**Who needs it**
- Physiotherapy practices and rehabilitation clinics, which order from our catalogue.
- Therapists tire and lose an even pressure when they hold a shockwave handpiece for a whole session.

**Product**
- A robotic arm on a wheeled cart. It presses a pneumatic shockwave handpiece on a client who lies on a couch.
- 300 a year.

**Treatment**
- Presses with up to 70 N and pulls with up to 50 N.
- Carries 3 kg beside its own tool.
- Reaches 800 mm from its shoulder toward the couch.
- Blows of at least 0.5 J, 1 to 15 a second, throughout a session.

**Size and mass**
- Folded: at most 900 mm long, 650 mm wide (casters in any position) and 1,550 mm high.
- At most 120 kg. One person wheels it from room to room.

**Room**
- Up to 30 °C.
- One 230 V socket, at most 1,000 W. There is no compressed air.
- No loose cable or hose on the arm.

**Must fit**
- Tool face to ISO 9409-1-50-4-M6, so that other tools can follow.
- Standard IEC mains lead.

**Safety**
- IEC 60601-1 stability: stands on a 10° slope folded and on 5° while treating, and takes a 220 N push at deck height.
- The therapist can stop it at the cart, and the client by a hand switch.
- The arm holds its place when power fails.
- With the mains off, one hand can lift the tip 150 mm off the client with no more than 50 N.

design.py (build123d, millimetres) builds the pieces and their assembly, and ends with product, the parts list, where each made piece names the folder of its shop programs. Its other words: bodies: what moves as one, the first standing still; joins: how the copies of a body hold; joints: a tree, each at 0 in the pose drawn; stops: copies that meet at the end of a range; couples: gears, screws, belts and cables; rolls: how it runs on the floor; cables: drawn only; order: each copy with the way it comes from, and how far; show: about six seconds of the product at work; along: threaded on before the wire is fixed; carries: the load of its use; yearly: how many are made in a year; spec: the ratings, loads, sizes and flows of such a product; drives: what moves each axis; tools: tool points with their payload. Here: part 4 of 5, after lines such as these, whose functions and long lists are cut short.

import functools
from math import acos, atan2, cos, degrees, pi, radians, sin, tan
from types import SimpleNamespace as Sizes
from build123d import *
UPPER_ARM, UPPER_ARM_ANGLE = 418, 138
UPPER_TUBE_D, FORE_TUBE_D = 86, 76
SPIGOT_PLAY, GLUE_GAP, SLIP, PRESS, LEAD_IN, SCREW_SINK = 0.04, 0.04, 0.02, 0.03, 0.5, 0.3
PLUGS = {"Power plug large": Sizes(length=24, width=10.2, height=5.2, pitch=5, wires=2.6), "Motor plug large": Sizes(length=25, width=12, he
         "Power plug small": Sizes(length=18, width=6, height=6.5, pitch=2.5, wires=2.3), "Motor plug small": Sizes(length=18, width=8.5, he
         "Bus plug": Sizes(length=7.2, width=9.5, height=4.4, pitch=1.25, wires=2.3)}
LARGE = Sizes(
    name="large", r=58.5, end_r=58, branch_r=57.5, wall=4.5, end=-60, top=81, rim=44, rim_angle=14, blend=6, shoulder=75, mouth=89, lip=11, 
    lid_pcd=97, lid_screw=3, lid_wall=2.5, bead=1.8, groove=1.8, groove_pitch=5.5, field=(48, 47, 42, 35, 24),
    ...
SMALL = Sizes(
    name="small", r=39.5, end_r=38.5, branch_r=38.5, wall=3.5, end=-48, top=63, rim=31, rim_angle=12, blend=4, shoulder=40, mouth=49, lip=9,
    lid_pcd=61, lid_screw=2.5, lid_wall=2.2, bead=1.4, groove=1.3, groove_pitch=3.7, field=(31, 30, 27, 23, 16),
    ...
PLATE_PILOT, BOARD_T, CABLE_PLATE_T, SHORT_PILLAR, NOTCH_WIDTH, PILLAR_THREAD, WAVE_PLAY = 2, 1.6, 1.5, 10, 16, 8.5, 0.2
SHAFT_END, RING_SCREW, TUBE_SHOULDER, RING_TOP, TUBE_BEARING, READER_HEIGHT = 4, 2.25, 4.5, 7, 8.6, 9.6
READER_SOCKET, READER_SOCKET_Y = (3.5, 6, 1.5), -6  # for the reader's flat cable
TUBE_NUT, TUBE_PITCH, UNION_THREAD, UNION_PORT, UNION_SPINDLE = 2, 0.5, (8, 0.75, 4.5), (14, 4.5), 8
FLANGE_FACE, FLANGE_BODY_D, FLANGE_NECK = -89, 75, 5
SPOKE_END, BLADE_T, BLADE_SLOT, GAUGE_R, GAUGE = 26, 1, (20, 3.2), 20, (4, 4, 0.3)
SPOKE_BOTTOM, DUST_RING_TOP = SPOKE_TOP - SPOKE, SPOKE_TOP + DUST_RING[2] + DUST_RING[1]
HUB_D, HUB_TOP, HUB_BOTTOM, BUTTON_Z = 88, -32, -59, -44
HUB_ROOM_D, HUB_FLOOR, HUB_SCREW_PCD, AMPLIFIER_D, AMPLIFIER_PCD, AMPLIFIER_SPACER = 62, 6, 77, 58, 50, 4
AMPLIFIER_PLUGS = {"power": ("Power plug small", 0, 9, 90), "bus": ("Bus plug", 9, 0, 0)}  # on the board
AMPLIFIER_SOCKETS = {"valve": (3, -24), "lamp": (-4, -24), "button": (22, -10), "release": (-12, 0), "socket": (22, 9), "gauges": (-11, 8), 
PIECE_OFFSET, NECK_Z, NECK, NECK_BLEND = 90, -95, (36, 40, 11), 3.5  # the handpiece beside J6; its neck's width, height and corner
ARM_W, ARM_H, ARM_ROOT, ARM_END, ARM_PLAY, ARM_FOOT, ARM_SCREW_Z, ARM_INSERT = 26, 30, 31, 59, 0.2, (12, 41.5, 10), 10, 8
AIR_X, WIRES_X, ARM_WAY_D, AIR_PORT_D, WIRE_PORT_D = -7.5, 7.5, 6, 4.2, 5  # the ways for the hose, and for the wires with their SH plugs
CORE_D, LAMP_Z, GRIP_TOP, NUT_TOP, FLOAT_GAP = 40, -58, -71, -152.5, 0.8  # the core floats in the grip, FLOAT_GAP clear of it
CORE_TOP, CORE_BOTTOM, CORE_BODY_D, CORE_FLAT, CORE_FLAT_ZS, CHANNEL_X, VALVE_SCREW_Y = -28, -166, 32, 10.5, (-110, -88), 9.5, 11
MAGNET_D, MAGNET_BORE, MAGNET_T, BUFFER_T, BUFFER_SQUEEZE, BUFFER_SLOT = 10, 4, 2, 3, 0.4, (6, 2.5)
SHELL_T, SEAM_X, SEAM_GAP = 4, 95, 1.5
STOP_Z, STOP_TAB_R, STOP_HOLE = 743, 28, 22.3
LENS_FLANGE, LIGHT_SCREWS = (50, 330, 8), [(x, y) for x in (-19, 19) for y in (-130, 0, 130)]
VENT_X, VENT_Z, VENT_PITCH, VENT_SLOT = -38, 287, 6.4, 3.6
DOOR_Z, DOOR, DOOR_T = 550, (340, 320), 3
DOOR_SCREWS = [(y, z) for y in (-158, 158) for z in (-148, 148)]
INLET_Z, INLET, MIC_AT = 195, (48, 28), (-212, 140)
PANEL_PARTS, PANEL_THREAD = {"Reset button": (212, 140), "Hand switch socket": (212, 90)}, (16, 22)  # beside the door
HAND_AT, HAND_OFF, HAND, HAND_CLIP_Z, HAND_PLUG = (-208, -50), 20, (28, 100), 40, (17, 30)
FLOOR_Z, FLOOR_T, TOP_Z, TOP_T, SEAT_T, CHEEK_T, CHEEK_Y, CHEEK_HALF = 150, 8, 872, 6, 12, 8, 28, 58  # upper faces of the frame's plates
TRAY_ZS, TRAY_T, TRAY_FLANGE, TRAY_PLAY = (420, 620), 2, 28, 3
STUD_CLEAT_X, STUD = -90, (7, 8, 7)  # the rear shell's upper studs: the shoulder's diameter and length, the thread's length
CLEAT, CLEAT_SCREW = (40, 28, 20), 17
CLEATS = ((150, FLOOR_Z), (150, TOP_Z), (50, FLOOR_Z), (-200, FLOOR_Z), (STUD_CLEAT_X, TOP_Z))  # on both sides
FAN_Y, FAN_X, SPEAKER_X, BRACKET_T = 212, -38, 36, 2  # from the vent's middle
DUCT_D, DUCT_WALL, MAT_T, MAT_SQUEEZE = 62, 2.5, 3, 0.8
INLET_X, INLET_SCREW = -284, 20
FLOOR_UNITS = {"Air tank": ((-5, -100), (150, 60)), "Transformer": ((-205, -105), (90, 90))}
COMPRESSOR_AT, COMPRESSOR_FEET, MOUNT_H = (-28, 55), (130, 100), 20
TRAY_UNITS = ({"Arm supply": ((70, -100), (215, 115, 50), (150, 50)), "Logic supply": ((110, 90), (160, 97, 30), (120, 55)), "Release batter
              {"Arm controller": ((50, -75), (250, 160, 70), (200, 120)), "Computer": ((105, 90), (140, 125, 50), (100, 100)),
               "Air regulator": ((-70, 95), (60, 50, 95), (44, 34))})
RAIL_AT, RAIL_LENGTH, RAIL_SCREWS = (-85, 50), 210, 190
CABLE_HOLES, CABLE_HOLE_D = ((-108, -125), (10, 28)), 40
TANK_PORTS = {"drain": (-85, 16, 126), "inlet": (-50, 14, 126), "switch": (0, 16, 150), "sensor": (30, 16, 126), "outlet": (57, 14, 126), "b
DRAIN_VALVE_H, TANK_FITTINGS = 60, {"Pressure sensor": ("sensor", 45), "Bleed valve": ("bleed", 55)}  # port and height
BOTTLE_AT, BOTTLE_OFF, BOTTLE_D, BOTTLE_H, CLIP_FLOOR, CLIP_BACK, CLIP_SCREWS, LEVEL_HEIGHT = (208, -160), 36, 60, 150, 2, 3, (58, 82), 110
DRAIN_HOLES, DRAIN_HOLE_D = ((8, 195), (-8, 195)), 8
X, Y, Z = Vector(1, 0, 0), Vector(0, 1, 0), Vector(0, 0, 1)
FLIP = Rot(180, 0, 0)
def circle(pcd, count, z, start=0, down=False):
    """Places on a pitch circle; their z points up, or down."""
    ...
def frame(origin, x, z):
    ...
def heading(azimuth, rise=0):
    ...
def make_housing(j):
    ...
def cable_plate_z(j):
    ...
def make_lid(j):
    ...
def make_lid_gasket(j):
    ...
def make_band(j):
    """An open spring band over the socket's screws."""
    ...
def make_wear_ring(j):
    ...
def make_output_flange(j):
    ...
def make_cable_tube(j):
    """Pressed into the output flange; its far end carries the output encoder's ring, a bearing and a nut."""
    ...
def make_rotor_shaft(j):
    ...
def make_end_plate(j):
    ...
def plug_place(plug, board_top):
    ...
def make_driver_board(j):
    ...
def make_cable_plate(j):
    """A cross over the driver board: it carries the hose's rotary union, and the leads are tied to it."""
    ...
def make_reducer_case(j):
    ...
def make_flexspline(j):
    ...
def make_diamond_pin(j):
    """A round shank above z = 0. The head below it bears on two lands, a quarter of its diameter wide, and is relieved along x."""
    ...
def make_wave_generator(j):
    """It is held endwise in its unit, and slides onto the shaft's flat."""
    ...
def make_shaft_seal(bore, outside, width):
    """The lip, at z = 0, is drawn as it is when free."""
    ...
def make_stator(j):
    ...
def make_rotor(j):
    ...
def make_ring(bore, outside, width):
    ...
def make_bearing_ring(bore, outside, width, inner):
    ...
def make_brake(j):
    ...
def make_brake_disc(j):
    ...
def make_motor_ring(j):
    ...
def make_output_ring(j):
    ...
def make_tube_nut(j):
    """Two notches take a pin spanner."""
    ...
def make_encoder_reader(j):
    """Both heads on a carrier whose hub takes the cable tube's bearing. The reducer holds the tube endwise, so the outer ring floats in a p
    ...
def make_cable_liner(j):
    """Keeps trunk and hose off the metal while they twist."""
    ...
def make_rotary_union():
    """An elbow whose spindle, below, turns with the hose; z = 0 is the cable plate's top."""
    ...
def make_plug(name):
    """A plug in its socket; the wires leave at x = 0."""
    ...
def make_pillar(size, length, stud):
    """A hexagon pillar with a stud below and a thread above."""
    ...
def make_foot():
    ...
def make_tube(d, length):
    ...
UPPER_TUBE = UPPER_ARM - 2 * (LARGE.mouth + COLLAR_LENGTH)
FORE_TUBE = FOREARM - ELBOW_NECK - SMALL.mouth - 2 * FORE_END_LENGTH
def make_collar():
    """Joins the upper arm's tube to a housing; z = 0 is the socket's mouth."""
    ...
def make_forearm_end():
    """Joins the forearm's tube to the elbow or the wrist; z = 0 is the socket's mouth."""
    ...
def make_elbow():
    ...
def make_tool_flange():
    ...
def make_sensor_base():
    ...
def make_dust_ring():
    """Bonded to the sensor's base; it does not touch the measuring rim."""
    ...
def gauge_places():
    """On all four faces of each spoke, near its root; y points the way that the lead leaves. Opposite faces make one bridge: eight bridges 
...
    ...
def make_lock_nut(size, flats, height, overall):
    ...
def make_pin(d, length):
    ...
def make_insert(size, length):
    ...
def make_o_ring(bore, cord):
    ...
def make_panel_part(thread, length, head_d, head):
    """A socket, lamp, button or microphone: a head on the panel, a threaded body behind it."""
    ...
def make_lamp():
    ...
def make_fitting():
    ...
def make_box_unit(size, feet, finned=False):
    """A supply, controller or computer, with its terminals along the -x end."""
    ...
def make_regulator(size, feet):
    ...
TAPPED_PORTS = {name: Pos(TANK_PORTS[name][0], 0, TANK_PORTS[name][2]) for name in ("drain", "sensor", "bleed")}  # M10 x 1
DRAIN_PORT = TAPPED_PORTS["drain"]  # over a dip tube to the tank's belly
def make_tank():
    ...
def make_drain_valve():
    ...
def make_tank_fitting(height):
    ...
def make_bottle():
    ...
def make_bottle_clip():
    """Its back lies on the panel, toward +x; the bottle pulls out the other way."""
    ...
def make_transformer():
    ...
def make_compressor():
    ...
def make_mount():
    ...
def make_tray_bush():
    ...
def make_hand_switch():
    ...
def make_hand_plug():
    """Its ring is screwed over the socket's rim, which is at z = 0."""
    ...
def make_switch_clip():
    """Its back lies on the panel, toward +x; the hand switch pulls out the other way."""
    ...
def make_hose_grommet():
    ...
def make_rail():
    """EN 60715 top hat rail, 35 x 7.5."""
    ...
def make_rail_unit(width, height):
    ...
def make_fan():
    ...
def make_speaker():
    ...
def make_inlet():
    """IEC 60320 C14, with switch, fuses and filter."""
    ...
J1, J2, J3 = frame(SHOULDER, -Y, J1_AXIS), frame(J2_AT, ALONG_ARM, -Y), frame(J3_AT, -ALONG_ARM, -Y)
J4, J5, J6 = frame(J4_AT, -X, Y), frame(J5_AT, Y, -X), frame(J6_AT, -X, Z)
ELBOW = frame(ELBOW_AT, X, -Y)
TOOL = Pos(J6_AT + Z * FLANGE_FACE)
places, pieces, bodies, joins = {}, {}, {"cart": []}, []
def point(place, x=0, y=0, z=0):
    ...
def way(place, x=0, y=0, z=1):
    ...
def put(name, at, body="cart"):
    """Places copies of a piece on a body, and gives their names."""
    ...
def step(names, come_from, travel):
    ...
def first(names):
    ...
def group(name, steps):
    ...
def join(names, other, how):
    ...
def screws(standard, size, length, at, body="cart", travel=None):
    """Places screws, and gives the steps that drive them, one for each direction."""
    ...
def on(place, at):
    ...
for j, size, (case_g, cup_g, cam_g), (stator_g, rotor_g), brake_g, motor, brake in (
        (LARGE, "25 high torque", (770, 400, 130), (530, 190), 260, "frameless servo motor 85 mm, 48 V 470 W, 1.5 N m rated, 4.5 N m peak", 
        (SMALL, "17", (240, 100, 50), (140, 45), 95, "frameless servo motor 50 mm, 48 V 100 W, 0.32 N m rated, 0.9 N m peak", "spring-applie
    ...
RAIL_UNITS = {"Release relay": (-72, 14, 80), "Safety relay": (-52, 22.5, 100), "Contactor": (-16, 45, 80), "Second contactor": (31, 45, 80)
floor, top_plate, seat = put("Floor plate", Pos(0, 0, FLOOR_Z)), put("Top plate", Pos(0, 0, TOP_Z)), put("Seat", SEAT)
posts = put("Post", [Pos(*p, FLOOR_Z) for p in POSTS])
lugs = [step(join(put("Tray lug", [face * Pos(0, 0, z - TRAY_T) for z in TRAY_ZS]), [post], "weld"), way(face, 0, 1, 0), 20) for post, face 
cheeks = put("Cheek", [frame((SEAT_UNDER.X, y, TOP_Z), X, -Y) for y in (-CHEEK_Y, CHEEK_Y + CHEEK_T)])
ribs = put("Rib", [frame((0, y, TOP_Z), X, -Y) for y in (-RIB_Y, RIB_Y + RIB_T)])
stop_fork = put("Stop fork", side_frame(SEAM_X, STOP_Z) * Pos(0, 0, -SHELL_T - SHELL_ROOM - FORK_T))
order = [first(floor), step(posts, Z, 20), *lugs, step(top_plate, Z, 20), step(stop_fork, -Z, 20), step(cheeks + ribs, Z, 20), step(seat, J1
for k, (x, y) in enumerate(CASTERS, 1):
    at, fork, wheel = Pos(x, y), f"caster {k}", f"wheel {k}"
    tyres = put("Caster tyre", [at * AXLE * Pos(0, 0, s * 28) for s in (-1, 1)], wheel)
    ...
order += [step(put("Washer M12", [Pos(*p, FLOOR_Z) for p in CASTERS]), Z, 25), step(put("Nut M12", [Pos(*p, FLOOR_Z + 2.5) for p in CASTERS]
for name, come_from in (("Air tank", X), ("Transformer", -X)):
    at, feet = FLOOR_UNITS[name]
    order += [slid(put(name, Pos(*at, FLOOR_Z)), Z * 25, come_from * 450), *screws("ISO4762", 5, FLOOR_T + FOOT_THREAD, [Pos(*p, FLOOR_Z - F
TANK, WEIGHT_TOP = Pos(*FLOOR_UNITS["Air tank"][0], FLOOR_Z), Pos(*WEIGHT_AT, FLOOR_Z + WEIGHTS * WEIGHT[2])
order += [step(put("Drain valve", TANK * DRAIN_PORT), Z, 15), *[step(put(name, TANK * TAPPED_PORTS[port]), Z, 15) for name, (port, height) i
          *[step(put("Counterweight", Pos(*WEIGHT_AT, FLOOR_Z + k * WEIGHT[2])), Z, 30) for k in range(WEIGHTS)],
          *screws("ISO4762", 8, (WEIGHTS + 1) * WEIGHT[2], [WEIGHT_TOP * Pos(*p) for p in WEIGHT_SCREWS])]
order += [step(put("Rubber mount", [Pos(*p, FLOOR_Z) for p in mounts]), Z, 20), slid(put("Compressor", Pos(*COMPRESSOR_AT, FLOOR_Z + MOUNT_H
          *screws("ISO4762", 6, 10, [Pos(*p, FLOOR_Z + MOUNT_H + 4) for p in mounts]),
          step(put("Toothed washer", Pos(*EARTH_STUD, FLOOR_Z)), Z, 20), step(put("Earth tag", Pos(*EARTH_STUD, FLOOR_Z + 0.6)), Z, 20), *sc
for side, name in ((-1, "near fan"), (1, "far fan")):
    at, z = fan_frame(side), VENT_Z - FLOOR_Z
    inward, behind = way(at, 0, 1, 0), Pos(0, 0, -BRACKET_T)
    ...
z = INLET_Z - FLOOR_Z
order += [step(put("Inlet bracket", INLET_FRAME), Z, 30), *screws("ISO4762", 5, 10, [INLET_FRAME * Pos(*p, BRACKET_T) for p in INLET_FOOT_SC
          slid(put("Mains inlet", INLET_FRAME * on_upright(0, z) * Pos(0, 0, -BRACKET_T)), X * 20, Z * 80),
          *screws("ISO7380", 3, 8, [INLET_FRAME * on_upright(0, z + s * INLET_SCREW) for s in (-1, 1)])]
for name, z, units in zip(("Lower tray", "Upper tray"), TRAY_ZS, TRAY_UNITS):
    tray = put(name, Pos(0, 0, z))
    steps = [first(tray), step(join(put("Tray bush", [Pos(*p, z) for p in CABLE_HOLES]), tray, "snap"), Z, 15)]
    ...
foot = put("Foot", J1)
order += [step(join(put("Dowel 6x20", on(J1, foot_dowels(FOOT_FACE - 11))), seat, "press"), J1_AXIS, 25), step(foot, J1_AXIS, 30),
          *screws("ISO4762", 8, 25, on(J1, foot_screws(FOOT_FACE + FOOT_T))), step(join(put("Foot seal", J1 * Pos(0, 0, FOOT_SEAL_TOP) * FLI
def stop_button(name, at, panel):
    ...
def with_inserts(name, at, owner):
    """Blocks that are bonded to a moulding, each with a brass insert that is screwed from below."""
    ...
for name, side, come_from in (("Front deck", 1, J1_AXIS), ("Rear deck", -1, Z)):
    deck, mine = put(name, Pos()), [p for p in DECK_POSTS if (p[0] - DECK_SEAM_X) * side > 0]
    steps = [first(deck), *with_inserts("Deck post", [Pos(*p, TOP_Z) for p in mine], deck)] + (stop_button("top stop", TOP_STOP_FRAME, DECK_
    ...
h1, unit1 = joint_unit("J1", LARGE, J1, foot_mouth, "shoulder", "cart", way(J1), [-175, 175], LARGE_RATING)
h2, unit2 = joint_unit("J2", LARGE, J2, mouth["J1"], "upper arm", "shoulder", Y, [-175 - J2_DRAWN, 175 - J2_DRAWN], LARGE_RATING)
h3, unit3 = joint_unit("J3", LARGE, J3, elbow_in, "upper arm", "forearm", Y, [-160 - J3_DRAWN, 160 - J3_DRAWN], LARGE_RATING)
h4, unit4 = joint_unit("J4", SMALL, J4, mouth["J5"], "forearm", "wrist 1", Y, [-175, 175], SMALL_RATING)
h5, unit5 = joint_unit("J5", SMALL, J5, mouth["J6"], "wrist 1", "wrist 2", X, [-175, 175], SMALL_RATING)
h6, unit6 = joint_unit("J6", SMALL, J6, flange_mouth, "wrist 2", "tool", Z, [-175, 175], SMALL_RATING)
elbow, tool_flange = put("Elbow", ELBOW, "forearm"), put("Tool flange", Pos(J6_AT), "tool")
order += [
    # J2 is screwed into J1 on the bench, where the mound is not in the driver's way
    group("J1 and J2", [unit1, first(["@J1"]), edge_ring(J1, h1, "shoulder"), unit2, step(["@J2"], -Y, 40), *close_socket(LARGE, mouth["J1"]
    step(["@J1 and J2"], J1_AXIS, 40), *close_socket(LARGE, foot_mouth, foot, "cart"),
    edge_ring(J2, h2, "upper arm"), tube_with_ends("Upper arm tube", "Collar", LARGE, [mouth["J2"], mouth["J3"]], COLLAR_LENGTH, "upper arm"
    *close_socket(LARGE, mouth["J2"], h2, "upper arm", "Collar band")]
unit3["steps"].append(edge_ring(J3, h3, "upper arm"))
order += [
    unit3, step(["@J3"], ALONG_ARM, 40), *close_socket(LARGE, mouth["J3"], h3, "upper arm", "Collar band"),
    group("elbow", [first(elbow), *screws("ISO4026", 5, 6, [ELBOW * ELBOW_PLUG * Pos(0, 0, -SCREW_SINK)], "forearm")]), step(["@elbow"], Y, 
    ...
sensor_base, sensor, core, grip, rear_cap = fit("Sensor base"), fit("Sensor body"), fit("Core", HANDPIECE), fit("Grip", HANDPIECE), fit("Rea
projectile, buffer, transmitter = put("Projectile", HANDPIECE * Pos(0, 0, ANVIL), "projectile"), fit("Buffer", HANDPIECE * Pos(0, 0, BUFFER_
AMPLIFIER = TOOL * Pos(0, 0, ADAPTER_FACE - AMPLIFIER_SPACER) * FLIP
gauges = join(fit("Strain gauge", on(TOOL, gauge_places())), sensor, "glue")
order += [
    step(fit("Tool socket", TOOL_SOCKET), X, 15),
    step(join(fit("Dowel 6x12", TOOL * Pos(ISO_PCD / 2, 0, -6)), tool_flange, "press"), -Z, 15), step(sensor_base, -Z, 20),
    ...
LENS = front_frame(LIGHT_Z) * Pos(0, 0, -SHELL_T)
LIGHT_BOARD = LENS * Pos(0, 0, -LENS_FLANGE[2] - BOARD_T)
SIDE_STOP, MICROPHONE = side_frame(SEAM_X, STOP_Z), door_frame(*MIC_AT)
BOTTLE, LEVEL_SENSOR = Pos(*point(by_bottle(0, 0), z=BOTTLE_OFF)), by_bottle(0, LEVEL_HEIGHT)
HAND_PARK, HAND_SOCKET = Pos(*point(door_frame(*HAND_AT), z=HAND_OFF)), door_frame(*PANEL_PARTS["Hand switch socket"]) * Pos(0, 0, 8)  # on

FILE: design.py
for name, side in (("Front shell", 1), ("Rear shell", -1)):
    shell, mine = put(name, Pos()), [(x, z, s) for x, z in CLEATS if (x - SEAM_X) * side > 0 for s in (-1, 1)]
    steps = [first(shell)]
    if side > 0:
        lens, inward = join(put("Lens", LENS), shell, "glue"), way(LENS, z=-1)
        steps += [step(lens, inward, 20), step(join(put("Insert M3", [LENS * Pos(x, y, -LENS_FLANGE[2]) * FLIP for x, y in LIGHT_SCREWS]), lens, "press"), inward, 10),
                  step(put("Light board", LIGHT_BOARD), inward, 10), *screws("ISO4762", 3, 6, [LIGHT_BOARD * Pos(*p) * FLIP for p in LIGHT_SCREWS]), *stop_button("side stop", SIDE_STOP, SHELL_T)]
    else:
        panel = join(put("Waist panel", Pos()), shell, "glue")  # solvent cement
        steps += [step(panel, X, 450), step(join(put("Insert M4", [door_frame(*p) for p in DOOR_SCREWS]), panel, "press"), -X, 10),
                  step(put("Microphone", MICROPHONE), -X, 25), step(put("Microphone nut", MICROPHONE * Pos(0, 0, -SHELL_T) * FLIP), X, 20)]
        for part, at in PANEL_PARTS.items():
            steps += [step(put(part, door_frame(*at)), -X, 30), step(put("Panel nut", door_frame(*at) * Pos(0, 0, -SHELL_T) * FLIP), X, 25)]
        clip = put("Bottle clip", BOTTLE)
        steps += [step(put("Level sensor", LEVEL_SENSOR), -X, 25), step(put("Level sensor nut", LEVEL_SENSOR * Pos(0, 0, -SHELL_T) * FLIP), X, 20),
                  step(join(put("Hose grommet", [by_bottle(*at) for at in DRAIN_HOLES]), panel, "snap"), -X, 15), step(join(put("Insert M4", [by_bottle(0, z) for z in CLIP_SCREWS]), panel, "press"), -X, 10),
                  step(clip, -X, 20), *screws("ISO7380", 4, 8, [by_bottle(0, z) * Pos(0, 0, CLIP_BACK) for z in CLIP_SCREWS]), step(join(put("Drain bottle", BOTTLE), clip, "clamp"), Z, 50)]
        holder = join(put("Switch clip", HAND_PARK * Pos(0, 0, HAND_CLIP_Z)), panel, "glue")
        steps += [step(holder, -X, 20), step(join(put("Hand switch", HAND_PARK), holder, "clamp"), Z, 70),
                  step(put("Hand switch plug", HAND_SOCKET), -X, 20)]
        steps += [step(join(put("Filter mat", side_frame(VENT_X, VENT_Z, s) * Pos(0, 0, -SHELL_T - MAT_T)), shell, "glue"), Y * -s, 20) for s in (-1, 1)]  # on hook tape, to be changed
    steps += with_inserts("Cleat", [frame((x, s * inner_y(z), z), -s * X, Z) for x, z, s in mine], shell)
    if side < 0:  # its studs slide into the top plate; it comes off, for the filters, after four screws under the floor
        steps.append(step(put("Shoulder screw", [Pos(x, y, TOP_Z) * FLIP for x, y in cleat_screws(TOP_Z) if x == STUD_CLEAT_X]), -Z, 15))
    order += [group(name.lower(), steps), step([f"@{name.lower()}"], X * side, 450)]
    for level, plate in ((FLOOR_Z, FLOOR_T), (TOP_Z, TOP_T)):
        order += screws("ISO4762", 5, plate + 8, [Pos(x, s * (inner_y(z) - CLEAT_SCREW), z - plate) * FLIP for x, z, s in mine if z == level and x != STUD_CLEAT_X])
order += [step(put("Door", door_frame()), -X, 20), *screws("ISO7380", 4, 8, [door_frame(*p) * Pos(0, 0, DOOR_T) for p in DOOR_SCREWS])]


def cable(d, finish, *corners):
    """A cable along straight runs through corners (body, place), with a round bend at each; a third value is that corner's own radius."""
    spots, through = [Vector(corner[1]) for corner in corners], []
    runs = [b - a for a, b in zip(spots, spots[1:])]
    through.append([corners[0][0], spots[0], runs[0]])
    for k in range(1, len(spots) - 1):
        a, b = runs[k - 1].normalized(), runs[k].normalized()
        half = acos(max(-1, min(1, a.dot(b)))) / 2
        if half < 0.01:
            through.append([corners[k][0], spots[k], a])
            continue
        room = min(runs[i].length * (1 if i in (0, len(runs) - 1) else 0.5) for i in (k - 1, k))
        back = min(max((*corners[k], 3.1 * d)[2] * tan(half), 1), room)
        middle = spots[k] + (b - a).normalized() * (back / tan(half) * (1 / cos(half) - 1))
        through += [[corners[k][0], p, w] for p, w in ((spots[k] - a * back, a), (middle, a + b), (spots[k] + b * back, b))]
    through.append([corners[-1][0], spots[-1], runs[-1]])
    kept = [t for k, t in enumerate(through) if k == len(through) - 1 or (t[1] - through[k + 1][1]).length > 0.3]
    cables.append({"d": d, "finish": finish, "through": [[body, [round(v, 2) for v in p], [round(v, 4) for v in w.normalized()]] for body, p, w in kept]})


def single_wires(d, body, place, offsets, *spots):
    """Wires side by side along one way; offsets: by colour, from that way. Each still ends on the faces where the way ends."""
    for colour, offset in offsets.items():
        way_points = [Vector(s) + Vector(offset) for s in spots]
        for end, next_to in ((0, 1), (-1, -2)):
            along = (Vector(spots[end]) - Vector(spots[next_to])).normalized()
            way_points[end] -= along * along.dot(Vector(offset))
        cable(d, f"{colour} rubber", *run(body, place, *way_points))


def run(body, place, *spots):
    return [(body, point(place, *s)) for s in spots]


def plug_end(plug, board_top, pin=0):
    """Where a wire leaves a plug; pin: how many pitches from its middle."""
    return tuple(point(plug_place(plug, board_top), 0, pin * PLUGS[plug[0]].pitch, PLUGS[plug[0]].wires))


def beside_hose(line, r):
    """Where a line of the trunk lies in a branch: y and z from the hose."""
    return tuple(heading(LINES[line]) * r)[:2]


def coil(bodies, place, r, z0, z1, start, end):
    """A loose spiral round the hose, from one angle and height to another; its halves lie on the two bodies."""
    count = max(2, round(abs(end - start) / 60))
    pitch, drop = (end - start) / count, (z1 - z0) / count
    corner_r = 2 * r / (1 + cos(radians(pitch / 2)) ** 2)
    spots = [heading(start + k * pitch) * (corner_r if 0 < k < count else r) + Z * (z0 + k * drop) for k in range(count + 1)]
    return [(bodies[2 * k > count], point(place, *spot), 200 if 0 < k < count else 15) for k, spot in enumerate(spots)]


def line_to_shaft(link, line, side, power="shaft power"):
    """From its plug on the driver board down the cable tube; side: the way from the hose to the power cores where they come out."""
    j, at, body, moved = link
    plug, toward = j.plugs["shaft bus" if line == "grey" else power], Vector(way(at.inverse(), *side))
    cores = j.plugs[power][3]
    start = cores + ((plug[3] - cores) % 360 if line == "grey" else LINES[line])
    end = cores + 180 + (degrees(atan2(toward.Y, toward.X)) - cores - 179) % 360 - 1 + LINES[line]
    top, (x, y, _) = plug_end(plug, j.board + BOARD_T, PINS[line]), heading(start) * j.coil_r
    return run(body, at, top, (x, y, top[2])) + coil((body, moved), at, j.coil_r, j.brake_top + 5, j.end + 5, start, end)


def line_to_branch(link, line):
    """From its plug on the driver board down past the motor, and out by the branch. Beside the brake the red core crosses over the black one."""
    j, at, body, moved = link
    top, (y, z) = plug_end(j.plugs["branch bus" if line == "grey" else "branch power"], j.board + BOARD_T, PINS[line]), beside_hose(line, j.coil_r)
    over = y + (j.core_d + CROSSING_GAP) * (line == "red")
    crossing = [(j.trunk_x - z, over, j.brake_top + CROSSING[0]), (j.trunk_x + z, over, j.plate_top + CROSSING[1])]
    return run(body, at, top, (j.trunk_x - z, y, top[2]), *crossing, (j.trunk_x + z, y, z), (j.mouth - 5, y, z))


def hose_to_shaft(link):
    """From the rotary union's spindle down the joint's axis."""
    j, at, body, moved = link
    return run(body, at, (0, 0, cable_plate_z(j) + CABLE_PLATE_T - UNION_SPINDLE)) + run(moved, at, (0, 0, j.end + 5))


def hose_to_branch(link):
    """From the rotary union's elbow down past the motor, toward the branch."""
    j, at, body, moved = link
    z = cable_plate_z(j) + CABLE_PLATE_T + UNION_PORT[1]
    return run(body, at, (UNION_PORT[0], 0, z), (j.trunk_x, 0, z), (j.trunk_x, 0, 0))


def unit_end(name, y, level):
    """The terminals of a unit on a tray."""
    (x0, y0), size, feet = TRAY_UNITS[level][name]
    return x0 - size[0] / 2 + 7, y0 + y, TRAY_ZS[level] + size[2] / 2


def rail_end(name, side, y=0):
    at, width, height = RAIL_UNITS[name]
    return RAIL_AT[0] + side * 33, RAIL_AT[1] + at + y, TRAY_ZS[0] + height - 20


def wire(d, finish, *spots):
    """A cable in the cabinet; a number in place of a corner goes straight up or down to that height from its neighbour at the end."""
    spots = [(*spots[k - 1 if k == 1 else k + 1][:2], s) if isinstance(s, (int, float)) else s for k, s in enumerate(spots)]
    cable(d, finish, *[("cart", s) for s in spots])


def through_hole(which, offset, *heights):
    return [(CABLE_HOLES[which][0] + offset[0], CABLE_HOLES[which][1] + offset[1], z) for z in heights]


def tank_port(name):
    return tuple(point(TANK, TANK_PORTS[name][0], 0, TANK_PORTS[name][2]))


def behind_panel(name, x, y=0):
    """From the back of a button or socket, past the post, to x."""
    end = point(door_frame(*PANEL_PARTS[name]), 0, y, -PANEL_THREAD[1])
    return tuple(end), (x, *end[1:])


# Supply rails
#   230 V 4 A: inlet (switch, fuses, filter) - isolating transformer with its inrush limiter - arm supply, logic supply, and the compressor through the tank's pressure switch.
#     Each mains cable has its earth core; the frame, and the arm on it, are earthed at the frame's stud.
#   48 V, held by the controller to 8 A throughout: arm supply - two contactors in series - arm controller - J1, J2 and J3 (1.5 mm2 FEP, XT30)
#     - a 7 A fuse on J3's board - J4, J5 and J6 (0.5 mm2 FEP, Nano-Fit) - a 1 A fuse on the amplifier board. A five-core bus lead runs beside it: RS485, the two brake lines and the release line.
#     Every lead is wired pin to pin: red is +48 V, on pin 2 of each XT30 and pin 1 of each Nano-Fit.
#   24 V 6 A: logic supply - fused terminals - computer, arm controller, safety relay, drain valve and release battery; the controller switches the fans and the light board.
#   24 V brake lines, 1 A fuses: terminals - safety relay - the controller's outputs - J1 to J3 (0.75 A), and through the release relay J4 to J6 (0.5 A).
#     Each coil returns through a switch on its own board, which is on only while that board drives its motor: a blown fuse, a reset or its watchdog shuts the brake at once.
# Each joint's driver board runs its motor (11 A rated and 16 A peak by MR30 large, 2.5 and 6 A by Nano-Fit small) and reads both encoders by a flat cable; their rings are only magnets.
# Each phase's shunt is read by its own amplifier, through two tracks from the shunt's pads. Each socket that carries the RS485 pair has a TVS array beside it.
# The valve's plug has two poles and the lamp's three, so that the lamp can't be put on 24 V.
# The amplifier board reads the gauges, the teach button and the tool socket, and switches the firing valve and the lamp. It filters each bridge at 72 Hz, and takes the mean over each shot.
# Both stop buttons and the client's hand switch lie in series in both channels of the safety relay. It drops the contactors, the brake lines and the regulator, tells the controller,
#   and stays off until the reset button is pressed. The release button is on the tool, under the hand that lifts it. While it is held it earths the release line, with or without mains:
#   the release relay puts the battery on the wrist's brakes, whose coils return by that line. 40 N swing J4 by 45 degrees, which lifts the tip 170 off the client; J1 to J3 go on holding the arm.
# The hose lies on each joint's axis and turns in its rotary union, in one length from union to union. The trunk is three loose lines, coiled round it with slack;
#   their plugs pass the liner one by one before the hose goes in.
# The compressor starts once for a treatment and runs through it: the computer sets its speed, up to 30 l/min, to hold 7 bar at the tank's sensor, and under 10 l/min the bleed valve lets off the rest.
#   The pressure switch only cuts out, at 8 bar. It blows through 0.9 m of braided PTFE hose, in the far fan's air.
# Tank and water trap drain through unbroken hoses into the bottle outside the cabinet, 0.1 l in a day's work. At 0.3 l its sensor bars the next treatment; what spills runs off outside.
# Two fans blow in up to 55 m3/h, which leaves by the door: with the walls, that keeps the cabinet's 500 W at the top setting within 20 K of the room.
cables, HOSE, BUS_D = [], (4, "blue plastic"), 1.8
LINES, PINS = {"red": -17, "black": 17, "grey": 180}, {"red": -0.5, "black": 0.5, "grey": 0}  # 48 V, its return and the bus lead: degrees round the hose, and pitches from a plug's middle
CROSSING, CROSSING_GAP = (3, 5), 0.1  # the power cores change sides between these heights over the brake and over the end plate
PAIR, SECOND_PAIR = {"red": (0.55, 0.55, 0.55), "black": (-0.55, -0.55, 0.55)}, {"orange": (0.55, -0.55, -0.55), "blue": (-0.55, 0.55, -0.55)}
CHAIN = ((LARGE, J1, "shoulder", "cart"), (LARGE, J2, "upper arm", "shoulder"), (LARGE, J3, "upper arm", "forearm"),
         (SMALL, J4, "forearm", "wrist 1"), (SMALL, J5, "wrist 1", "wrist 2"), (SMALL, J6, "wrist 2", "tool"))
for j, at, body, moved in CHAIN:
    top, x, motor = j.board + BOARD_T, 4.5 - j.stator_d / 2, j.plugs["motor"]
    for colour, pin in (("orange", 1), ("blue", 0), ("white", -1)):  # the motor's phases
        y, end = pin * PLUGS[motor[0]].pitch, plug_end(motor, top, pin)
        cable(j.core_d, f"{colour} rubber", *run(body, at, (x, y, j.stack[1] + j.winding), (x, y, j.plate_top), (j.lead_x, y, j.brake_top + 5), (j.lead_x, y, end[2]), end))
    z, x, high = j.brake_top - 5, -j.notch - 3.5, top + 13
    single_wires(1, body, at, PAIR, (-j.lead_flat, 6, z), (x, 6, z), (x, 6, high), (*j.sockets["brake"], high), (*j.sockets["brake"], top))
    z, high = j.brake_top + READER_HEIGHT + 1, top + 9
    cable(0.5, "white plastic", *run(body, at, (-j.lead_flat, READER_SOCKET_Y, z), (x, READER_SOCKET_Y, z), (x, READER_SOCKET_Y, high), (*j.sockets["encoder"], high), (*j.sockets["encoder"], top)))  # flat, 8 cores

UPPER_ARM_BORE, RISE = J2 * frame((0, 0, 0), Y, X), -215
for line in LINES:
    (thick, thin), finish = (BUS_D, BUS_D) if line == "grey" else (LARGE.core_d, SMALL.core_d), f"{line} rubber"
    (y, z), start = beside_hose(line, LARGE.coil_r), unit_end("Arm controller", 50 if line == "grey" else 62 + 8 * PINS[line], 1)
    cable(thick, finish, ("cart", start), ("cart", (*start[:2], 760)), *run("cart", J1, (y, z, RISE)), *line_to_shaft(CHAIN[0], line, way(J1, 1, 0, 0))[::-1])
    cable(thick, finish, *line_to_branch(CHAIN[0], line), *line_to_shaft(CHAIN[1], line, way(J1, 0, 1, 0))[::-1])
    cable(thick, finish, *line_to_branch(CHAIN[1], line), *coil(["upper arm"] * 2, UPPER_ARM_BORE, 8, 130, UPPER_ARM - 130, LINES[line], LINES[line] + 180), *line_to_branch(CHAIN[2], line)[::-1])
    cable(thin, finish, *line_to_shaft(CHAIN[2], line, way(ELBOW, 0, 1, 0), "wrist power"), *run("forearm", ELBOW, (-z, y, -z)), *line_to_branch(CHAIN[3], line)[::-1])
    for a, b in zip(CHAIN[3:], CHAIN[4:]):
        cable(thin, finish, *line_to_shaft(a, line, way(b[1], 0, 1, 0)), *line_to_branch(b, line)[::-1])
    plug = AMPLIFIER_PLUGS["bus" if line == "grey" else "power"]
    end, (x, y, _) = plug_end(plug, BOARD_T, PINS[line]), heading(plug[3] + LINES[line] * (line != "grey")) * SMALL.coil_r
    cable(thin, finish, *line_to_shaft(CHAIN[5], line, -Y), *coil(["tool"] * 2, AMPLIFIER, 4, -55, -15, 90 - LINES[line], degrees(atan2(y, x))), *run("tool", AMPLIFIER, (x, y, end[2]), end))
regulator = (*TRAY_UNITS[1]["Air regulator"][0], TRAY_ZS[1] + 95)
cable(*HOSE, ("cart", regulator), ("cart", (*regulator[:2], 770)), *run("cart", J1, (0, 0, RISE)), *hose_to_shaft(CHAIN[0])[::-1])
cable(*HOSE, *hose_to_branch(CHAIN[0]), *hose_to_shaft(CHAIN[1])[::-1])
cable(*HOSE, *hose_to_branch(CHAIN[1]), *hose_to_branch(CHAIN[2])[::-1])
cable(*HOSE, *hose_to_shaft(CHAIN[2]), *run("forearm", ELBOW, (0, 0, 0)), *hose_to_branch(CHAIN[3])[::-1])
for a, b in zip(CHAIN[3:], CHAIN[4:]):
    cable(*HOSE, *hose_to_shaft(a), *hose_to_branch(b)[::-1])
cable(*HOSE, *hose_to_shaft(CHAIN[5]), *run("tool", TOOL, (0, 0, -62), (AIR_X, 0, NECK_Z), (AIR_X, PIECE_OFFSET - CORE_FLAT - 3, NECK_Z)))

AMPLIFIER_BACK = ADAPTER_FACE - AMPLIFIER_SPACER
amplifier = {name: (x, -y, AMPLIFIER_BACK - BOARD_T) for name, (x, y) in AMPLIFIER_SOCKETS.items()}
for name, pair, end in (("valve", PAIR, [(CHANNEL_X, PIECE_OFFSET, CORE_TOP + 12)]), ("lamp", SECOND_PAIR, [(CHANNEL_X, PIECE_OFFSET, LAMP_Z), (CORE_D / 2 - 7, PIECE_OFFSET, LAMP_Z)])):
    single_wires(1, "tool", TOOL, pair, amplifier[name], (*amplifier[name][:2], -49), (3, 4, -49), (3, 4, -75), (WIRES_X, 4, NECK_Z), (WIRES_X, PIECE_OFFSET - 5, NECK_Z), (CHANNEL_X, PIECE_OFFSET, NECK_Z), *end)
single_wires(1, "tool", TOOL, PAIR, amplifier["button"], (*amplifier["button"][:2], -50), (22, 0, BUTTON_Z - 4), (HUB_D / 2 - 14, 0, BUTTON_Z - 4))
single_wires(1, "tool", TOOL, PAIR, amplifier["release"], (*amplifier["release"][:2], BUTTON_Z - 4), (14 - HUB_D / 2, 0, BUTTON_Z - 4))
cable(1, "grey rubber", *run("tool", TOOL, amplifier["socket"], (*amplifier["socket"][:2], -48), (-4.6, -6, -48), (-4.6, 0, -44), (-4.6, 0, 20), (-4.6, 9, 20), (FLANGE_BODY_D / 2 - 10, 0, 20)))
for k, place in enumerate(gauge_places()):  # flat, 4 cores; round the adapter's bore to the back of the amplifier board
    spoke, out = k // 4, point(place, 0, GAUGE[1] / 2 + 2.5, GAUGE[2] / 2)
    end, way_round = amplifier["more gauges" if spoke < 2 else "gauges"][:2], ((25, 70), (), (), ())[spoke]
    cable(0.3, "white plastic", *run("tool", TOOL, point(place, 0, GAUGE[1] / 2, GAUGE[2] / 2), out, (*out[:2], SPOKE_BOTTOM - 3), (0.8 * out[0], 0.8 * out[1], SPOKE_BOTTOM - 4),
                                     *[heading(a) * 14 - Z * 24 for a in way_round], (*end, -27), (*end, AMPLIFIER_BACK)))

MAINS, DC, SIGNAL = (6, "grey rubber"), (5, "red rubber"), (3, "black rubber")  # sheathed, two cores or more
inlet_back, head = INLET_X + BRACKET_T + 55, FLOOR_Z + MOUNT_H + 142
winding = [tuple(p.position) for p in on(Pos(*FLOOR_UNITS["Transformer"][0], FLOOR_Z), circle(90, 12, 80, -30))]  # the transformer's leads
wire(3, "green-yellow rubber", (inlet_back, EARTH_STUD[1], INLET_Z), (EARTH_STUD[0] - 25, EARTH_STUD[1], INLET_Z), (EARTH_STUD[0] - 6, EARTH_STUD[1], FLOOR_Z + 1.6))
wire(*MAINS, (inlet_back, -10, INLET_Z), (winding[3][0], -10, INLET_Z), (winding[3][0], -10, 270), 270, winding[3])
wire(*MAINS, winding[1], 350, *through_hole(1, (0, -10), 350, 520), 520, unit_end("Arm supply", 35, 0))
wire(*MAINS, winding[2], 365, *through_hole(1, (10, 0), 365, 500), 500, unit_end("Logic supply", 0, 0))
wire(*MAINS, winding[0], 325, (-60, -135, 325), 325, tank_port("switch"))
x, y, z = point(TANK, 0, 8, 138)
wire(*MAINS, (x, y, z), (x, -25, z), (x, -25, FLOOR_Z + MOUNT_H + 54), (x, COMPRESSOR_AT[1] - 42, FLOOR_Z + MOUNT_H + 54))
wire(8, "stainless steel", (COMPRESSOR_AT[0] - 60, COMPRESSOR_AT[1], head), 345, (-100, 150, 345), (-40, 160, 290), (150, 150, 290), (150, -40, 335), (-55, -40, 335), 335, tank_port("inlet"))
wire(6, "blue plastic", tank_port("outlet"), 380, *through_hole(1, (0, 11), 380, 750), 750, (regulator[0] - 54, regulator[1], regulator[2]))
drain, trap = TANK * DRAIN_PORT, (regulator[0] - 71, regulator[1], TRAY_ZS[1] + 20)
for (y, z), inside in zip(DRAIN_HOLES, ((point(drain, -20, 0, 11), point(drain, -38, 0, 11), point(drain, -38, 0, 120), point(by_bottle(DRAIN_HOLES[0][0], 6), z=-22)),
                                        (trap, (trap[0] - 17, *trap[1:]), (trap[0] - 17, 140, trap[2])))):
    wire(*HOSE, *inside, point(by_bottle(y, z), z=-22), point(by_bottle(y, z), z=BOTTLE_OFF), point(by_bottle(y, BOTTLE_H), z=BOTTLE_OFF))
wire(*SIGNAL, point(LEVEL_SENSOR, z=-16), point(LEVEL_SENSOR, z=-106), (-80, 185, 765), 765, unit_end("Computer", 50, 1))
wire(*SIGNAL, point(TANK * TAPPED_PORTS["sensor"], z=TANK_FITTINGS["Pressure sensor"][1]), 405, *through_hole(0, (-8, -4), 405, 712), 712, unit_end("Computer", -35, 1))
wire(*SIGNAL, (COMPRESSOR_AT[0] - 100, COMPRESSOR_AT[1] - 25, head - 88), (-150, COMPRESSOR_AT[1] - 25, head - 88), *through_hole(0, (-4, 10), 340, 750), 750, unit_end("Computer", -28, 1))  # the compressor's speed
wire(*SIGNAL, rail_end("Terminal block", 1, -10), 505, *through_hole(1, (-11, 0), 505, 395), 395, tuple(point(drain, z=DRAIN_VALVE_H)))
wire(*DC, unit_end("Arm supply", -10, 0), 535, 535, rail_end("Contactor", 1))
wire(*DC, rail_end("Contactor", -1, 8), 515, 515, rail_end("Second contactor", -1, 8))
wire(*DC, rail_end("Second contactor", 1), 560, (-65, -100, 560), *through_hole(0, (9, 0), 560, 720), 720, unit_end("Arm controller", -45, 1))
wire(*SIGNAL, unit_end("Logic supply", 30, 0), 490, 490, rail_end("Terminal block", 1, 10))
wire(*SIGNAL, rail_end("Terminal block", 1, 0), 575, *through_hole(1, (-10, 4), 575, 700), 700, unit_end("Computer", -20, 1))
wire(*SIGNAL, rail_end("Terminal block", -1, -10), 585, (-65, -90, 585), *through_hole(0, (2, -3), 585, 705), 705, unit_end("Arm controller", -20, 1))
wire(*SIGNAL, rail_end("Terminal block", -1, 0), 545, 545, rail_end("Safety relay", -1, 6))
wire(*SIGNAL, rail_end("Terminal block", 1, 5), 512, 512, unit_end("Release battery", 0, 0))
for name, y in (("Contactor", -15), ("Second contactor", -15)):
    wire(*SIGNAL, rail_end("Safety relay", -1, -2 if name == "Contactor" else -7), 528, 528, rail_end(name, -1, y))
wire(*SIGNAL, rail_end("Safety relay", 1, 9), 595, *through_hole(1, (-10, -6), 595, 735), 735, (regulator[0] + 18, regulator[1] - 12, regulator[2]))
wire(*SIGNAL, rail_end("Safety relay", 1, 5), 582, *through_hole(1, (0, -12), 582, 698), 698, unit_end("Arm controller", 20, 1))  # the stop signal and the brake lines
wire(*SIGNAL, rail_end("Release relay", -1), 600, *through_hole(0, (-12, 3), 600, 695), 695, unit_end("Arm controller", 40, 1))  # the wrist's brake line, out and back, and the release line
wire(*SIGNAL, rail_end("Release relay", 1), 500, 500, unit_end("Release battery", -20, 0))
wire(*SIGNAL, *behind_panel("Reset button", -90), (-90, 185, 555), 555, rail_end("Safety relay", -1, 2))
wire(5, "yellow rubber", unit_end("Computer", -45, 1), 725, 725, unit_end("Arm controller", 30, 1))  # Ethernet
wire(*SIGNAL, unit_end("Computer", 10, 1), 742, 742, (regulator[0] + 18, regulator[1] + 12, regulator[2]))
wire(*SIGNAL, rail_end("Safety relay", 1, -8), 570, (SEAM_X, -185, 570), (SEAM_X, -185, STOP_Z - 1), point(SIDE_STOP, z=-38))

wire(*SIGNAL, point(SIDE_STOP, 5, 0, -38), point(SIDE_STOP, 5, 0, -70), point(TOP_STOP_FRAME, z=-100), point(TOP_STOP_FRAME, z=-38))
wire(*SIGNAL, point(TOP_STOP_FRAME, -5, 0, -38), point(TOP_STOP_FRAME, -5, 0, -110), *through_hole(0, (2, -11), 740, 550), (-58, -110, 550), 550, rail_end("Safety relay", 1, -4))
wire(*SIGNAL, *behind_panel("Hand switch socket", -60), (-60, 185, 565), 565, rail_end("Safety relay", 1, 0))
wire(10, "black rubber", point(HAND_SOCKET, z=HAND_PLUG[1]), point(HAND_SOCKET, z=HAND_PLUG[1] + 36), (-260, 120, 460), point(HAND_PARK, z=-60), point(HAND_PARK))  # the hand switch's spiral lead, at rest
wire(*SIGNAL, unit_end("Computer", 40, 1), 775, (-100, MIC_AT[0], 775), (-100, MIC_AT[0], DOOR_Z + MIC_AT[1]), point(MICROPHONE, z=-16))
LIGHT_SOCKET = (0, -152)  # on the back of the light board
wire(*SIGNAL, unit_end("Arm controller", 10, 1), 712, (245, 0, 712), (245, 0, point(LIGHT_BOARD, *LIGHT_SOCKET)[2]), point(LIGHT_BOARD, *LIGHT_SOCKET))
for side in (-1, 1):
    fan, speaker = (fan_frame(side) * on_upright(x, VENT_Z - FLOOR_Z) for x in (FAN_X, SPEAKER_X))
    wire(*SIGNAL, unit_end("Arm controller", 4 * side - 64, 1), 730, (-165, side * 125, 730), (-165, side * 125, 380), (point(fan)[0], side * 195, 380), point(fan, 0, 30, -15))
    wire(*SIGNAL, unit_end("Computer", 25 + 3 * side, 1), 690, (42, 182, 690), (42, 182, 355), (point(speaker)[0], side * 190, 355), point(speaker, 0, 15, -22))


def copies(name, piece):
    return [place * piece for place in places[name]]


if __name__ == "__main__":
    assembly = Compound(children=[
        *copies("Floor plate", make_floor_plate()),  # Floor plate
        *copies("Top plate", make_top_plate()),  # Top plate
        *copies("Seat", make_seat()),  # Seat
        *copies("Post", make_post()),  # Post
        *copies("Tray lug", make_tray_lug()),  # Tray lug
        *copies("Cheek", make_cheek()),  # Cheek
        *copies("Rib", make_rib()),  # Rib
        *copies("Stop fork", make_stop_fork()),  # Stop fork
        *copies("Caster tyre", make_caster_tyre()),  # Caster tyre
        *copies("Caster stem", make_caster_stem()),  # Caster stem
        *copies("Caster fork", make_caster_fork()),  # Caster fork
        *copies("Caster pedal", make_caster_pedal()),  # Caster pedal
        *copies("Caster wheels", make_caster_wheels()),  # Caster wheels
        *copies("Washer M12", make_ring(13, 24, 2.5)),  # Washer M12
        *copies("Nut M12", make_lock_nut(12, 18, 10.8, 14.4)),  # Nut M12
        *copies("Air tank", make_tank()),  # Air tank
        *copies("Transformer", make_transformer()),  # Transformer
        *copies("Drain valve", make_drain_valve()),  # Drain valve
        *copies("Pressure sensor", make_tank_fitting(TANK_FITTINGS["Pressure sensor"][1])),  # Pressure sensor
        *copies("Bleed valve", make_tank_fitting(TANK_FITTINGS["Bleed valve"][1])),  # Bleed valve
        *copies("Counterweight", make_counterweight()),  # Counterweight
        *copies("Cap screw M8x100", make_screw("ISO4762", 8, 100)),  # Cap screw M8x100
        *copies("Rubber mount", make_mount()),  # Rubber mount
        *copies("Compressor", make_compressor()),  # Compressor
        *copies("Cap screw M6x10", make_screw("ISO4762", 6, 10)),  # Cap screw M6x10
        *copies("Toothed washer", make_ring(5.3, 10, 0.6)),  # Toothed washer
        *copies("Earth tag", make_ring(5.3, 13, 1)),  # Earth tag
        *copies("Cap screw M5x10", make_screw("ISO4762", 5, 10)),  # Cap screw M5x10
        *copies("Fan bracket", make_fan_bracket()),  # Fan bracket
        *copies("Fan", make_fan()),  # Fan
        *copies("Speaker", make_speaker()),  # Speaker
        *copies("Button screw M4x10", make_screw("ISO7380", 4, 10)),  # Button screw M4x10
        *copies("Button screw M4x35", make_screw("ISO7380", 4, 35)),  # Button screw M4x35
        *copies("Button screw M4x8", make_screw("ISO7380", 4, 8)),  # Button screw M4x8
        *copies("Fan duct", make_fan_duct()),  # Fan duct
        *copies("Inlet bracket", make_inlet_bracket()),  # Inlet bracket
        *copies("Mains inlet", make_inlet()),  # Mains inlet
        *copies("Button screw M3x8", make_screw("ISO7380", 3, 8)),  # Button screw M3x8
        *copies("Lower tray", make_tray(0)),  # Lower tray
        *copies("Tray bush", make_tray_bush()),  # Tray bush
        *copies("Arm supply", make_box_unit(*TRAY_UNITS[0]["Arm supply"][1:])),  # Arm supply
        *copies("Cap screw M4x8", make_screw("ISO4762", 4, 8)),  # Cap screw M4x8
        *copies("Logic supply", make_box_unit(*TRAY_UNITS[0]["Logic supply"][1:])),  # Logic supply
        *copies("Release battery", make_box_unit(*TRAY_UNITS[0]["Release battery"][1:])),  # Release battery
        *copies("Rail", make_rail()),  # Rail
        *copies("Nut M4", make_lock_nut(4, 7, 3.2, 5)),  # Nut M4
        *copies("Release relay", make_rail_unit(*RAIL_UNITS["Release relay"][1:])),  # Release relay
        *copies("Safety relay", make_rail_unit(*RAIL_UNITS["Safety relay"][1:])),  # Safety relay
        *copies("Contactor", make_rail_unit(*RAIL_UNITS["Contactor"][1:])),  # Contactor
        *copies("Second contactor", make_rail_unit(*RAIL_UNITS["Second contactor"][1:])),  # Second contactor
        *copies("Terminal block", make_rail_unit(*RAIL_UNITS["Terminal block"][1:])),  # Terminal block
        *copies("Bottle clip", make_bottle_clip()),  # Bottle clip
        *copies("Drain bottle", make_bottle()),  # Drain bottle
        *copies("Level sensor", make_panel_part(12, 16, 16, 5)),  # Level sensor
        *copies("Level sensor nut", make_nut(12, 15, 3)),  # Level sensor nut
        *copies("Hose grommet", make_hose_grommet()),  # Hose grommet
        *copies("Button screw M5x10", make_screw("ISO7380", 5, 10)),  # Button screw M5x10
        *copies("Upper tray", make_tray(1)),  # Upper tray
        *copies("Arm controller", make_box_unit(*TRAY_UNITS[1]["Arm controller"][1:], finned=True)),  # Arm controller
        *copies("Computer", make_box_unit(*TRAY_UNITS[1]["Computer"][1:], finned=True)),  # Computer
        *copies("Air regulator", make_regulator(*TRAY_UNITS[1]["Air regulator"][1:])),  # Air regulator
        *copies("Foot", make_foot()),  # Foot
        *copies("Dowel 6x20", make_pin(6, 20)),  # Dowel 6x20
        *copies("Cap screw M8x25", make_screw("ISO4762", 8, 25)),  # Cap screw M8x25
        *copies("Front deck", make_deck(1)),  # Front deck
        *copies("Deck post", make_deck_post()),  # Deck post
        *copies("Insert M5", make_insert(5, 8)),  # Insert M5
        *copies("Cap screw M5x14", make_screw("ISO4762", 5, 14)),  # Cap screw M5x14
        *copies("Rear deck", make_deck(-1)),  # Rear deck
        *copies("Foot seal", make_foot_seal()),  # Foot seal
        *copies("Seam seal", make_seam_seal()),  # Seam seal
        *copies("Front rim seal", make_rim_seal(1)),  # Front rim seal
        *copies("Rear rim seal", make_rim_seal(-1)),  # Rear rim seal
        *copies("Stop switch", make_stop_switch()),  # Stop switch
        *copies("Stop head", make_stop_head()),  # Stop head
        *copies("Stop nut", make_nut(22, 26, 4)),  # Stop nut
        *copies("Housing large", make_housing(LARGE)),  # Housing large
        *copies("Stator large", make_stator(LARGE)),  # Stator large
        *copies("Rotor shaft large", make_rotor_shaft(LARGE)),  # Rotor shaft large
        *copies("Rotor large", make_rotor(LARGE)),  # Rotor large
        *copies("Bearing inner ring large", make_bearing_ring(*LARGE.bearing, inner=True)),  # Bearing inner ring large
        *copies("Bearing outer ring large", make_bearing_ring(*LARGE.bearing, inner=False)),  # Bearing outer ring large
        *copies("Flexspline large", make_flexspline(LARGE)),  # Flexspline large
        *copies("Wave generator large", make_wave_generator(LARGE)),  # Wave generator large
        *copies("Output flange large", make_output_flange(LARGE)),  # Output flange large
        *copies("End plate large", make_end_plate(LARGE)),  # End plate large
        *copies("Cable tube large", make_cable_tube(LARGE)),  # Cable tube large
        *copies("Wave spring large", make_ring(LARGE.bearing[1] - 4, LARGE.bearing[1] - 0.4, 0.6)),  # Wave spring large
        *copies("Cap screw M3x12", make_screw("ISO4762", 3, 12)),  # Cap screw M3x12
        *copies("Reducer case large", make_reducer_case(LARGE)),  # Reducer case large
        *copies("Shaft seal large", make_shaft_seal(*LARGE.shaft_seal)),  # Shaft seal large
        *copies("Inner seal large", make_shaft_seal(*LARGE.inner_seal)),  # Inner seal large
        *copies("Cap screw M4x25", make_screw("ISO4762", 4, 25)),  # Cap screw M4x25
        *copies("Diamond pin large", make_diamond_pin(LARGE)),  # Diamond pin large
        *copies("Dowel 4x10", make_pin(4, 10)),  # Dowel 4x10
        *copies("Cable liner large", make_cable_liner(LARGE)),  # Cable liner large
        *copies("Cap screw M5x16", make_screw("ISO4762", 5, 16)),  # Cap screw M5x16
        *copies("Brake large", make_brake(LARGE)),  # Brake large
        *copies("Brake disc large", make_brake_disc(LARGE)),  # Brake disc large
        *copies("Motor encoder ring large", make_motor_ring(LARGE)),  # Motor encoder ring large
        *copies("Set screw M2.5x4", make_screw("ISO4026", 2.5, 4)),  # Set screw M2.5x4
        *copies("Output encoder ring large", make_output_ring(LARGE)),  # Output encoder ring large
        *copies("Encoder reader large", make_encoder_reader(LARGE)),  # Encoder reader large
        *copies("Tube bearing inner ring large", make_bearing_ring(*LARGE.tube_bearing, inner=True)),  # Tube bearing inner ring large
        *copies("Tube bearing outer ring large", make_bearing_ring(*LARGE.tube_bearing, inner=False)),  # Tube bearing outer ring large
        *copies("Tube nut large", make_tube_nut(LARGE)),  # Tube nut large
        *copies("Cap screw M3x30", make_screw("ISO4762", 3, 30)),  # Cap screw M3x30
        *copies("Long pillar large", make_pillar(*LARGE.pillars["Long pillar large"])),  # Long pillar large
        *copies("Driver board large", make_driver_board(LARGE)),  # Driver board large
        *copies("Power plug large", make_plug("Power plug large")),  # Power plug large
        *copies("Motor plug large", make_plug("Motor plug large")),  # Motor plug large
        *copies("Bus plug", make_plug("Bus plug")),  # Bus plug
        *copies("Short pillar large", make_pillar(*LARGE.pillars["Short pillar large"])),  # Short pillar large
        *copies("Cable plate large", make_cable_plate(LARGE)),  # Cable plate large
        *copies("Rotary union", make_rotary_union()),  # Rotary union
        *copies("Union nut", make_nut(8, 10, 2.5)),  # Union nut
        *copies("Lid gasket large", make_lid_gasket(LARGE)),  # Lid gasket large
        *copies("Lid large", make_lid(LARGE)),  # Lid large
        *copies("Cap screw M3x16", make_screw("ISO4762", 3, 16)),  # Cap screw M3x16
        *copies("Housing small", make_housing(SMALL)),  # Housing small
        *copies("Stator small", make_stator(SMALL)),  # Stator small
        *copies("Rotor shaft small", make_rotor_shaft(SMALL)),  # Rotor shaft small
        *copies("Rotor small", make_rotor(SMALL)),  # Rotor small
        *copies("Bearing inner ring small", make_bearing_ring(*SMALL.bearing, inner=True)),  # Bearing inner ring small
        *copies("Bearing outer ring small", make_bearing_ring(*SMALL.bearing, inner=False)),  # Bearing outer ring small
        *copies("Flexspline small", make_flexspline(SMALL)),  # Flexspline small
        *copies("Wave generator small", make_wave_generator(SMALL)),  # Wave generator small
        *copies("Output flange small", make_output_flange(SMALL)),  # Output flange small
        *copies("End plate small", make_end_plate(SMALL)),  # End plate small
        *copies("Cable tube small", make_cable_tube(SMALL)),  # Cable tube small
        *copies("Wave spring small", make_ring(SMALL.bearing[1] - 4, SMALL.bearing[1] - 0.4, 0.6)),  # Wave spring small
        *copies("Cap screw M2.5x10", make_screw("ISO4762", 2.5, 10)),  # Cap screw M2.5x10
        *copies("Reducer case small", make_reducer_case(SMALL)),  # Reducer case small
        *copies("Shaft seal small", make_shaft_seal(*SMALL.shaft_seal)),  # Shaft seal small
        *copies("Inner seal small", make_shaft_seal(*SMALL.inner_seal)),  # Inner seal small
        *copies("Cap screw M3x18", make_screw("ISO4762", 3, 18)),  # Cap screw M3x18
        *copies("Diamond pin small", make_diamond_pin(SMALL)),  # Diamond pin small
        *copies("Cable liner small", make_cable_liner(SMALL)),  # Cable liner small
        *copies("Cap screw M4x12", make_screw("ISO4762", 4, 12)),  # Cap screw M4x12
        *copies("Brake small", make_brake(SMALL)),  # Brake small
        *copies("Brake disc small", make_brake_disc(SMALL)),  # Brake disc small
        *copies("Motor encoder ring small", make_motor_ring(SMALL)),  # Motor encoder ring small
        *copies("Output encoder ring small", make_output_ring(SMALL)),  # Output encoder ring small
        *copies("Encoder reader small", make_encoder_reader(SMALL)),  # Encoder reader small
        *copies("Tube bearing inner ring small", make_bearing_ring(*SMALL.tube_bearing, inner=True)),  # Tube bearing inner ring small
        *copies("Tube bearing outer ring small", make_bearing_ring(*SMALL.tube_bearing, inner=False)),  # Tube bearing outer ring small
        *copies("Tube nut small", make_tube_nut(SMALL)),  # Tube nut small
        *copies("Cap screw M2.5x25", make_screw("ISO4762", 2.5, 25)),  # Cap screw M2.5x25
        *copies("Long pillar small", make_pillar(*SMALL.pillars["Long pillar small"])),  # Long pillar small
        *copies("Driver board small", make_driver_board(SMALL)),  # Driver board small
        *copies("Power plug small", make_plug("Power plug small")),  # Power plug small
        *copies("Motor plug small", make_plug("Motor plug small")),  # Motor plug small
        *copies("Short pillar small", make_pillar(*SMALL.pillars["Short pillar small"])),  # Short pillar small
        *copies("Cable plate small", make_cable_plate(SMALL)),  # Cable plate small
        *copies("Lid gasket small", make_lid_gasket(SMALL)),  # Lid gasket small
        *copies("Lid small", make_lid(SMALL)),  # Lid small
        *copies("Cap screw M2.5x18", make_screw("ISO4762", 2.5, 18)),  # Cap screw M2.5x18
        *copies("Elbow", make_elbow()),  # Elbow
        *copies("Set screw M5x6", make_screw("ISO4026", 5, 6)),  # Set screw M5x6
        *copies("Tool flange", make_tool_flange()),  # Tool flange
        *copies("Wear ring large", make_wear_ring(LARGE)),  # Wear ring large
        *copies("Band large", make_band(LARGE)),  # Band large
        *copies("Countersunk screw M4x16", make_screw("ISO10642", 4, 16)),  # Countersunk screw M4x16
        *copies("Edge ring", make_ring(LARGE.lip_d + GLUE_GAP, LARGE.lip_d + 1.2, LARGE.mouth - LARGE.lip - LARGE.shoulder)),  # Edge ring
        *copies("Upper arm tube", make_tube(UPPER_TUBE_D, UPPER_TUBE)),  # Upper arm tube
        *copies("Collar", make_collar()),  # Collar
        *copies("Collar band", make_band(LARGE)),  # Collar band
        *copies("Forearm tube", make_tube(FORE_TUBE_D, FORE_TUBE)),  # Forearm tube
        *copies("Forearm end", make_forearm_end()),  # Forearm end
        *copies("Band small", make_band(SMALL)),  # Band small
        *copies("Countersunk screw M3x10", make_screw("ISO10642", 3, 10)),  # Countersunk screw M3x10
        *copies("Wear ring small", make_wear_ring(SMALL)),  # Wear ring small
        *copies("Sensor body", make_sensor_body()),  # Sensor body
        *copies("Core", make_core()),  # Core
        *copies("Projectile", make_projectile()),  # Projectile
        *copies("Buffer", make_buffer()),  # Buffer
        *copies("Magnet", make_ring(MAGNET_BORE, MAGNET_D, MAGNET_T)),  # Magnet
        *copies("Transmitter", make_transmitter()),  # Transmitter
        *copies("Tool socket", make_panel_part(8, 7, 10, 4)),  # Tool socket
        *copies("Dowel 6x12", make_pin(6, 12)),  # Dowel 6x12
        *copies("Sensor base", make_sensor_base()),  # Sensor base
        *copies("Countersunk screw M6x16", make_screw("ISO10642", 6, 16)),  # Countersunk screw M6x16
        *copies("Dust ring", make_dust_ring()),  # Dust ring
        *copies("Strain gauge", make_gauge()),  # Strain gauge
        *copies("Cap screw M4x16", make_screw("ISO4762", 4, 16)),  # Cap screw M4x16
        *copies("Sensor liner", make_sensor_liner()),  # Sensor liner
        *copies("Tool adapter", make_tool_adapter()),  # Tool adapter
        *copies("Cap screw M4x14", make_screw("ISO4762", 4, 14)),  # Cap screw M4x14
        *copies("Amplifier board", make_amplifier_board()),  # Amplifier board
        *copies("Board spacer", make_ring(2.7, 5, AMPLIFIER_SPACER)),  # Board spacer
        *copies("Lamp", make_lamp()),  # Lamp
        *copies("Barrel", make_barrel()),  # Barrel
        *copies("Guide tube", make_guide_tube()),  # Guide tube
        *copies("Firing valve", make_valve()),  # Firing valve
        *copies("Rear cap", make_rear_cap()),  # Rear cap
        *copies("Silencer", make_silencer()),  # Silencer
        *copies("Set screw M3x4", make_screw("ISO4026", 3, 4)),  # Set screw M3x4
        *copies("Grip", make_grip()),  # Grip
        *copies("Damping sleeve", make_damping_sleeve()),  # Damping sleeve
        *copies("Fluted collar", make_fluted_collar()),  # Fluted collar
        *copies("O-ring 16x2", make_o_ring(16, 2)),  # O-ring 16x2
        *copies("Nose", make_nose()),  # Nose
        *copies("Tip", make_tip()),  # Tip
        *copies("Bracket", make_bracket()),  # Bracket
        *copies("Long insert M4", make_insert(4, ARM_INSERT)),  # Long insert M4
        *copies("Set screw M4x16", make_screw("ISO4026", 4, 16)),  # Set screw M4x16
        *copies("Wire seal", make_wire_seal()),  # Wire seal
        *copies("Cap screw M4x35", make_screw("ISO4762", 4, 35)),  # Cap screw M4x35
        *copies("Hose fitting", make_fitting()),  # Hose fitting
        *copies("Tool hub", make_tool_hub()),  # Tool hub
        *copies("Teach button", make_panel_part(12, 11, 17, 3)),  # Teach button
        *copies("Release button", make_panel_part(12, 11, 17, 3)),  # Release button
        *copies("Cup", make_cup()),  # Cup
        *copies("Cap screw M3x10", make_screw("ISO4762", 3, 10)),  # Cap screw M3x10
        *copies("Front shell", make_front_shell()),  # Front shell
        *copies("Lens", make_lens()),  # Lens
        *copies("Insert M3", make_insert(3, 4)),  # Insert M3
        *copies("Light board", make_light_board()),  # Light board
        *copies("Cap screw M3x6", make_screw("ISO4762", 3, 6)),  # Cap screw M3x6
        *copies("Cleat", make_cleat()),  # Cleat
        *copies("Rear shell", make_rear_shell()),  # Rear shell
        *copies("Waist panel", make_waist_panel()),  # Waist panel
        *copies("Insert M4", make_insert(4, 4)),  # Insert M4
        *copies("Microphone", make_panel_part(12, 16, 16, 2)),  # Microphone
        *copies("Microphone nut", make_nut(12, 15, 3)),  # Microphone nut
        *copies("Reset button", make_panel_part(*PANEL_THREAD, 19, 3)),  # Reset button
        *copies("Hand switch socket", make_panel_part(*PANEL_THREAD, 20, 8)),  # Hand switch socket
        *copies("Panel nut", make_nut(PANEL_THREAD[0], 19, 3)),  # Panel nut
        *copies("Switch clip", make_switch_clip()),  # Switch clip
        *copies("Hand switch", make_hand_switch()),  # Hand switch
        *copies("Hand switch plug", make_hand_plug()),  # Hand switch plug
        *copies("Shoulder screw", make_shoulder_screw()),  # Shoulder screw
        *copies("Filter mat", make_filter_mat()),  # Filter mat
        *copies("Door", make_door()),  # Door
    ])
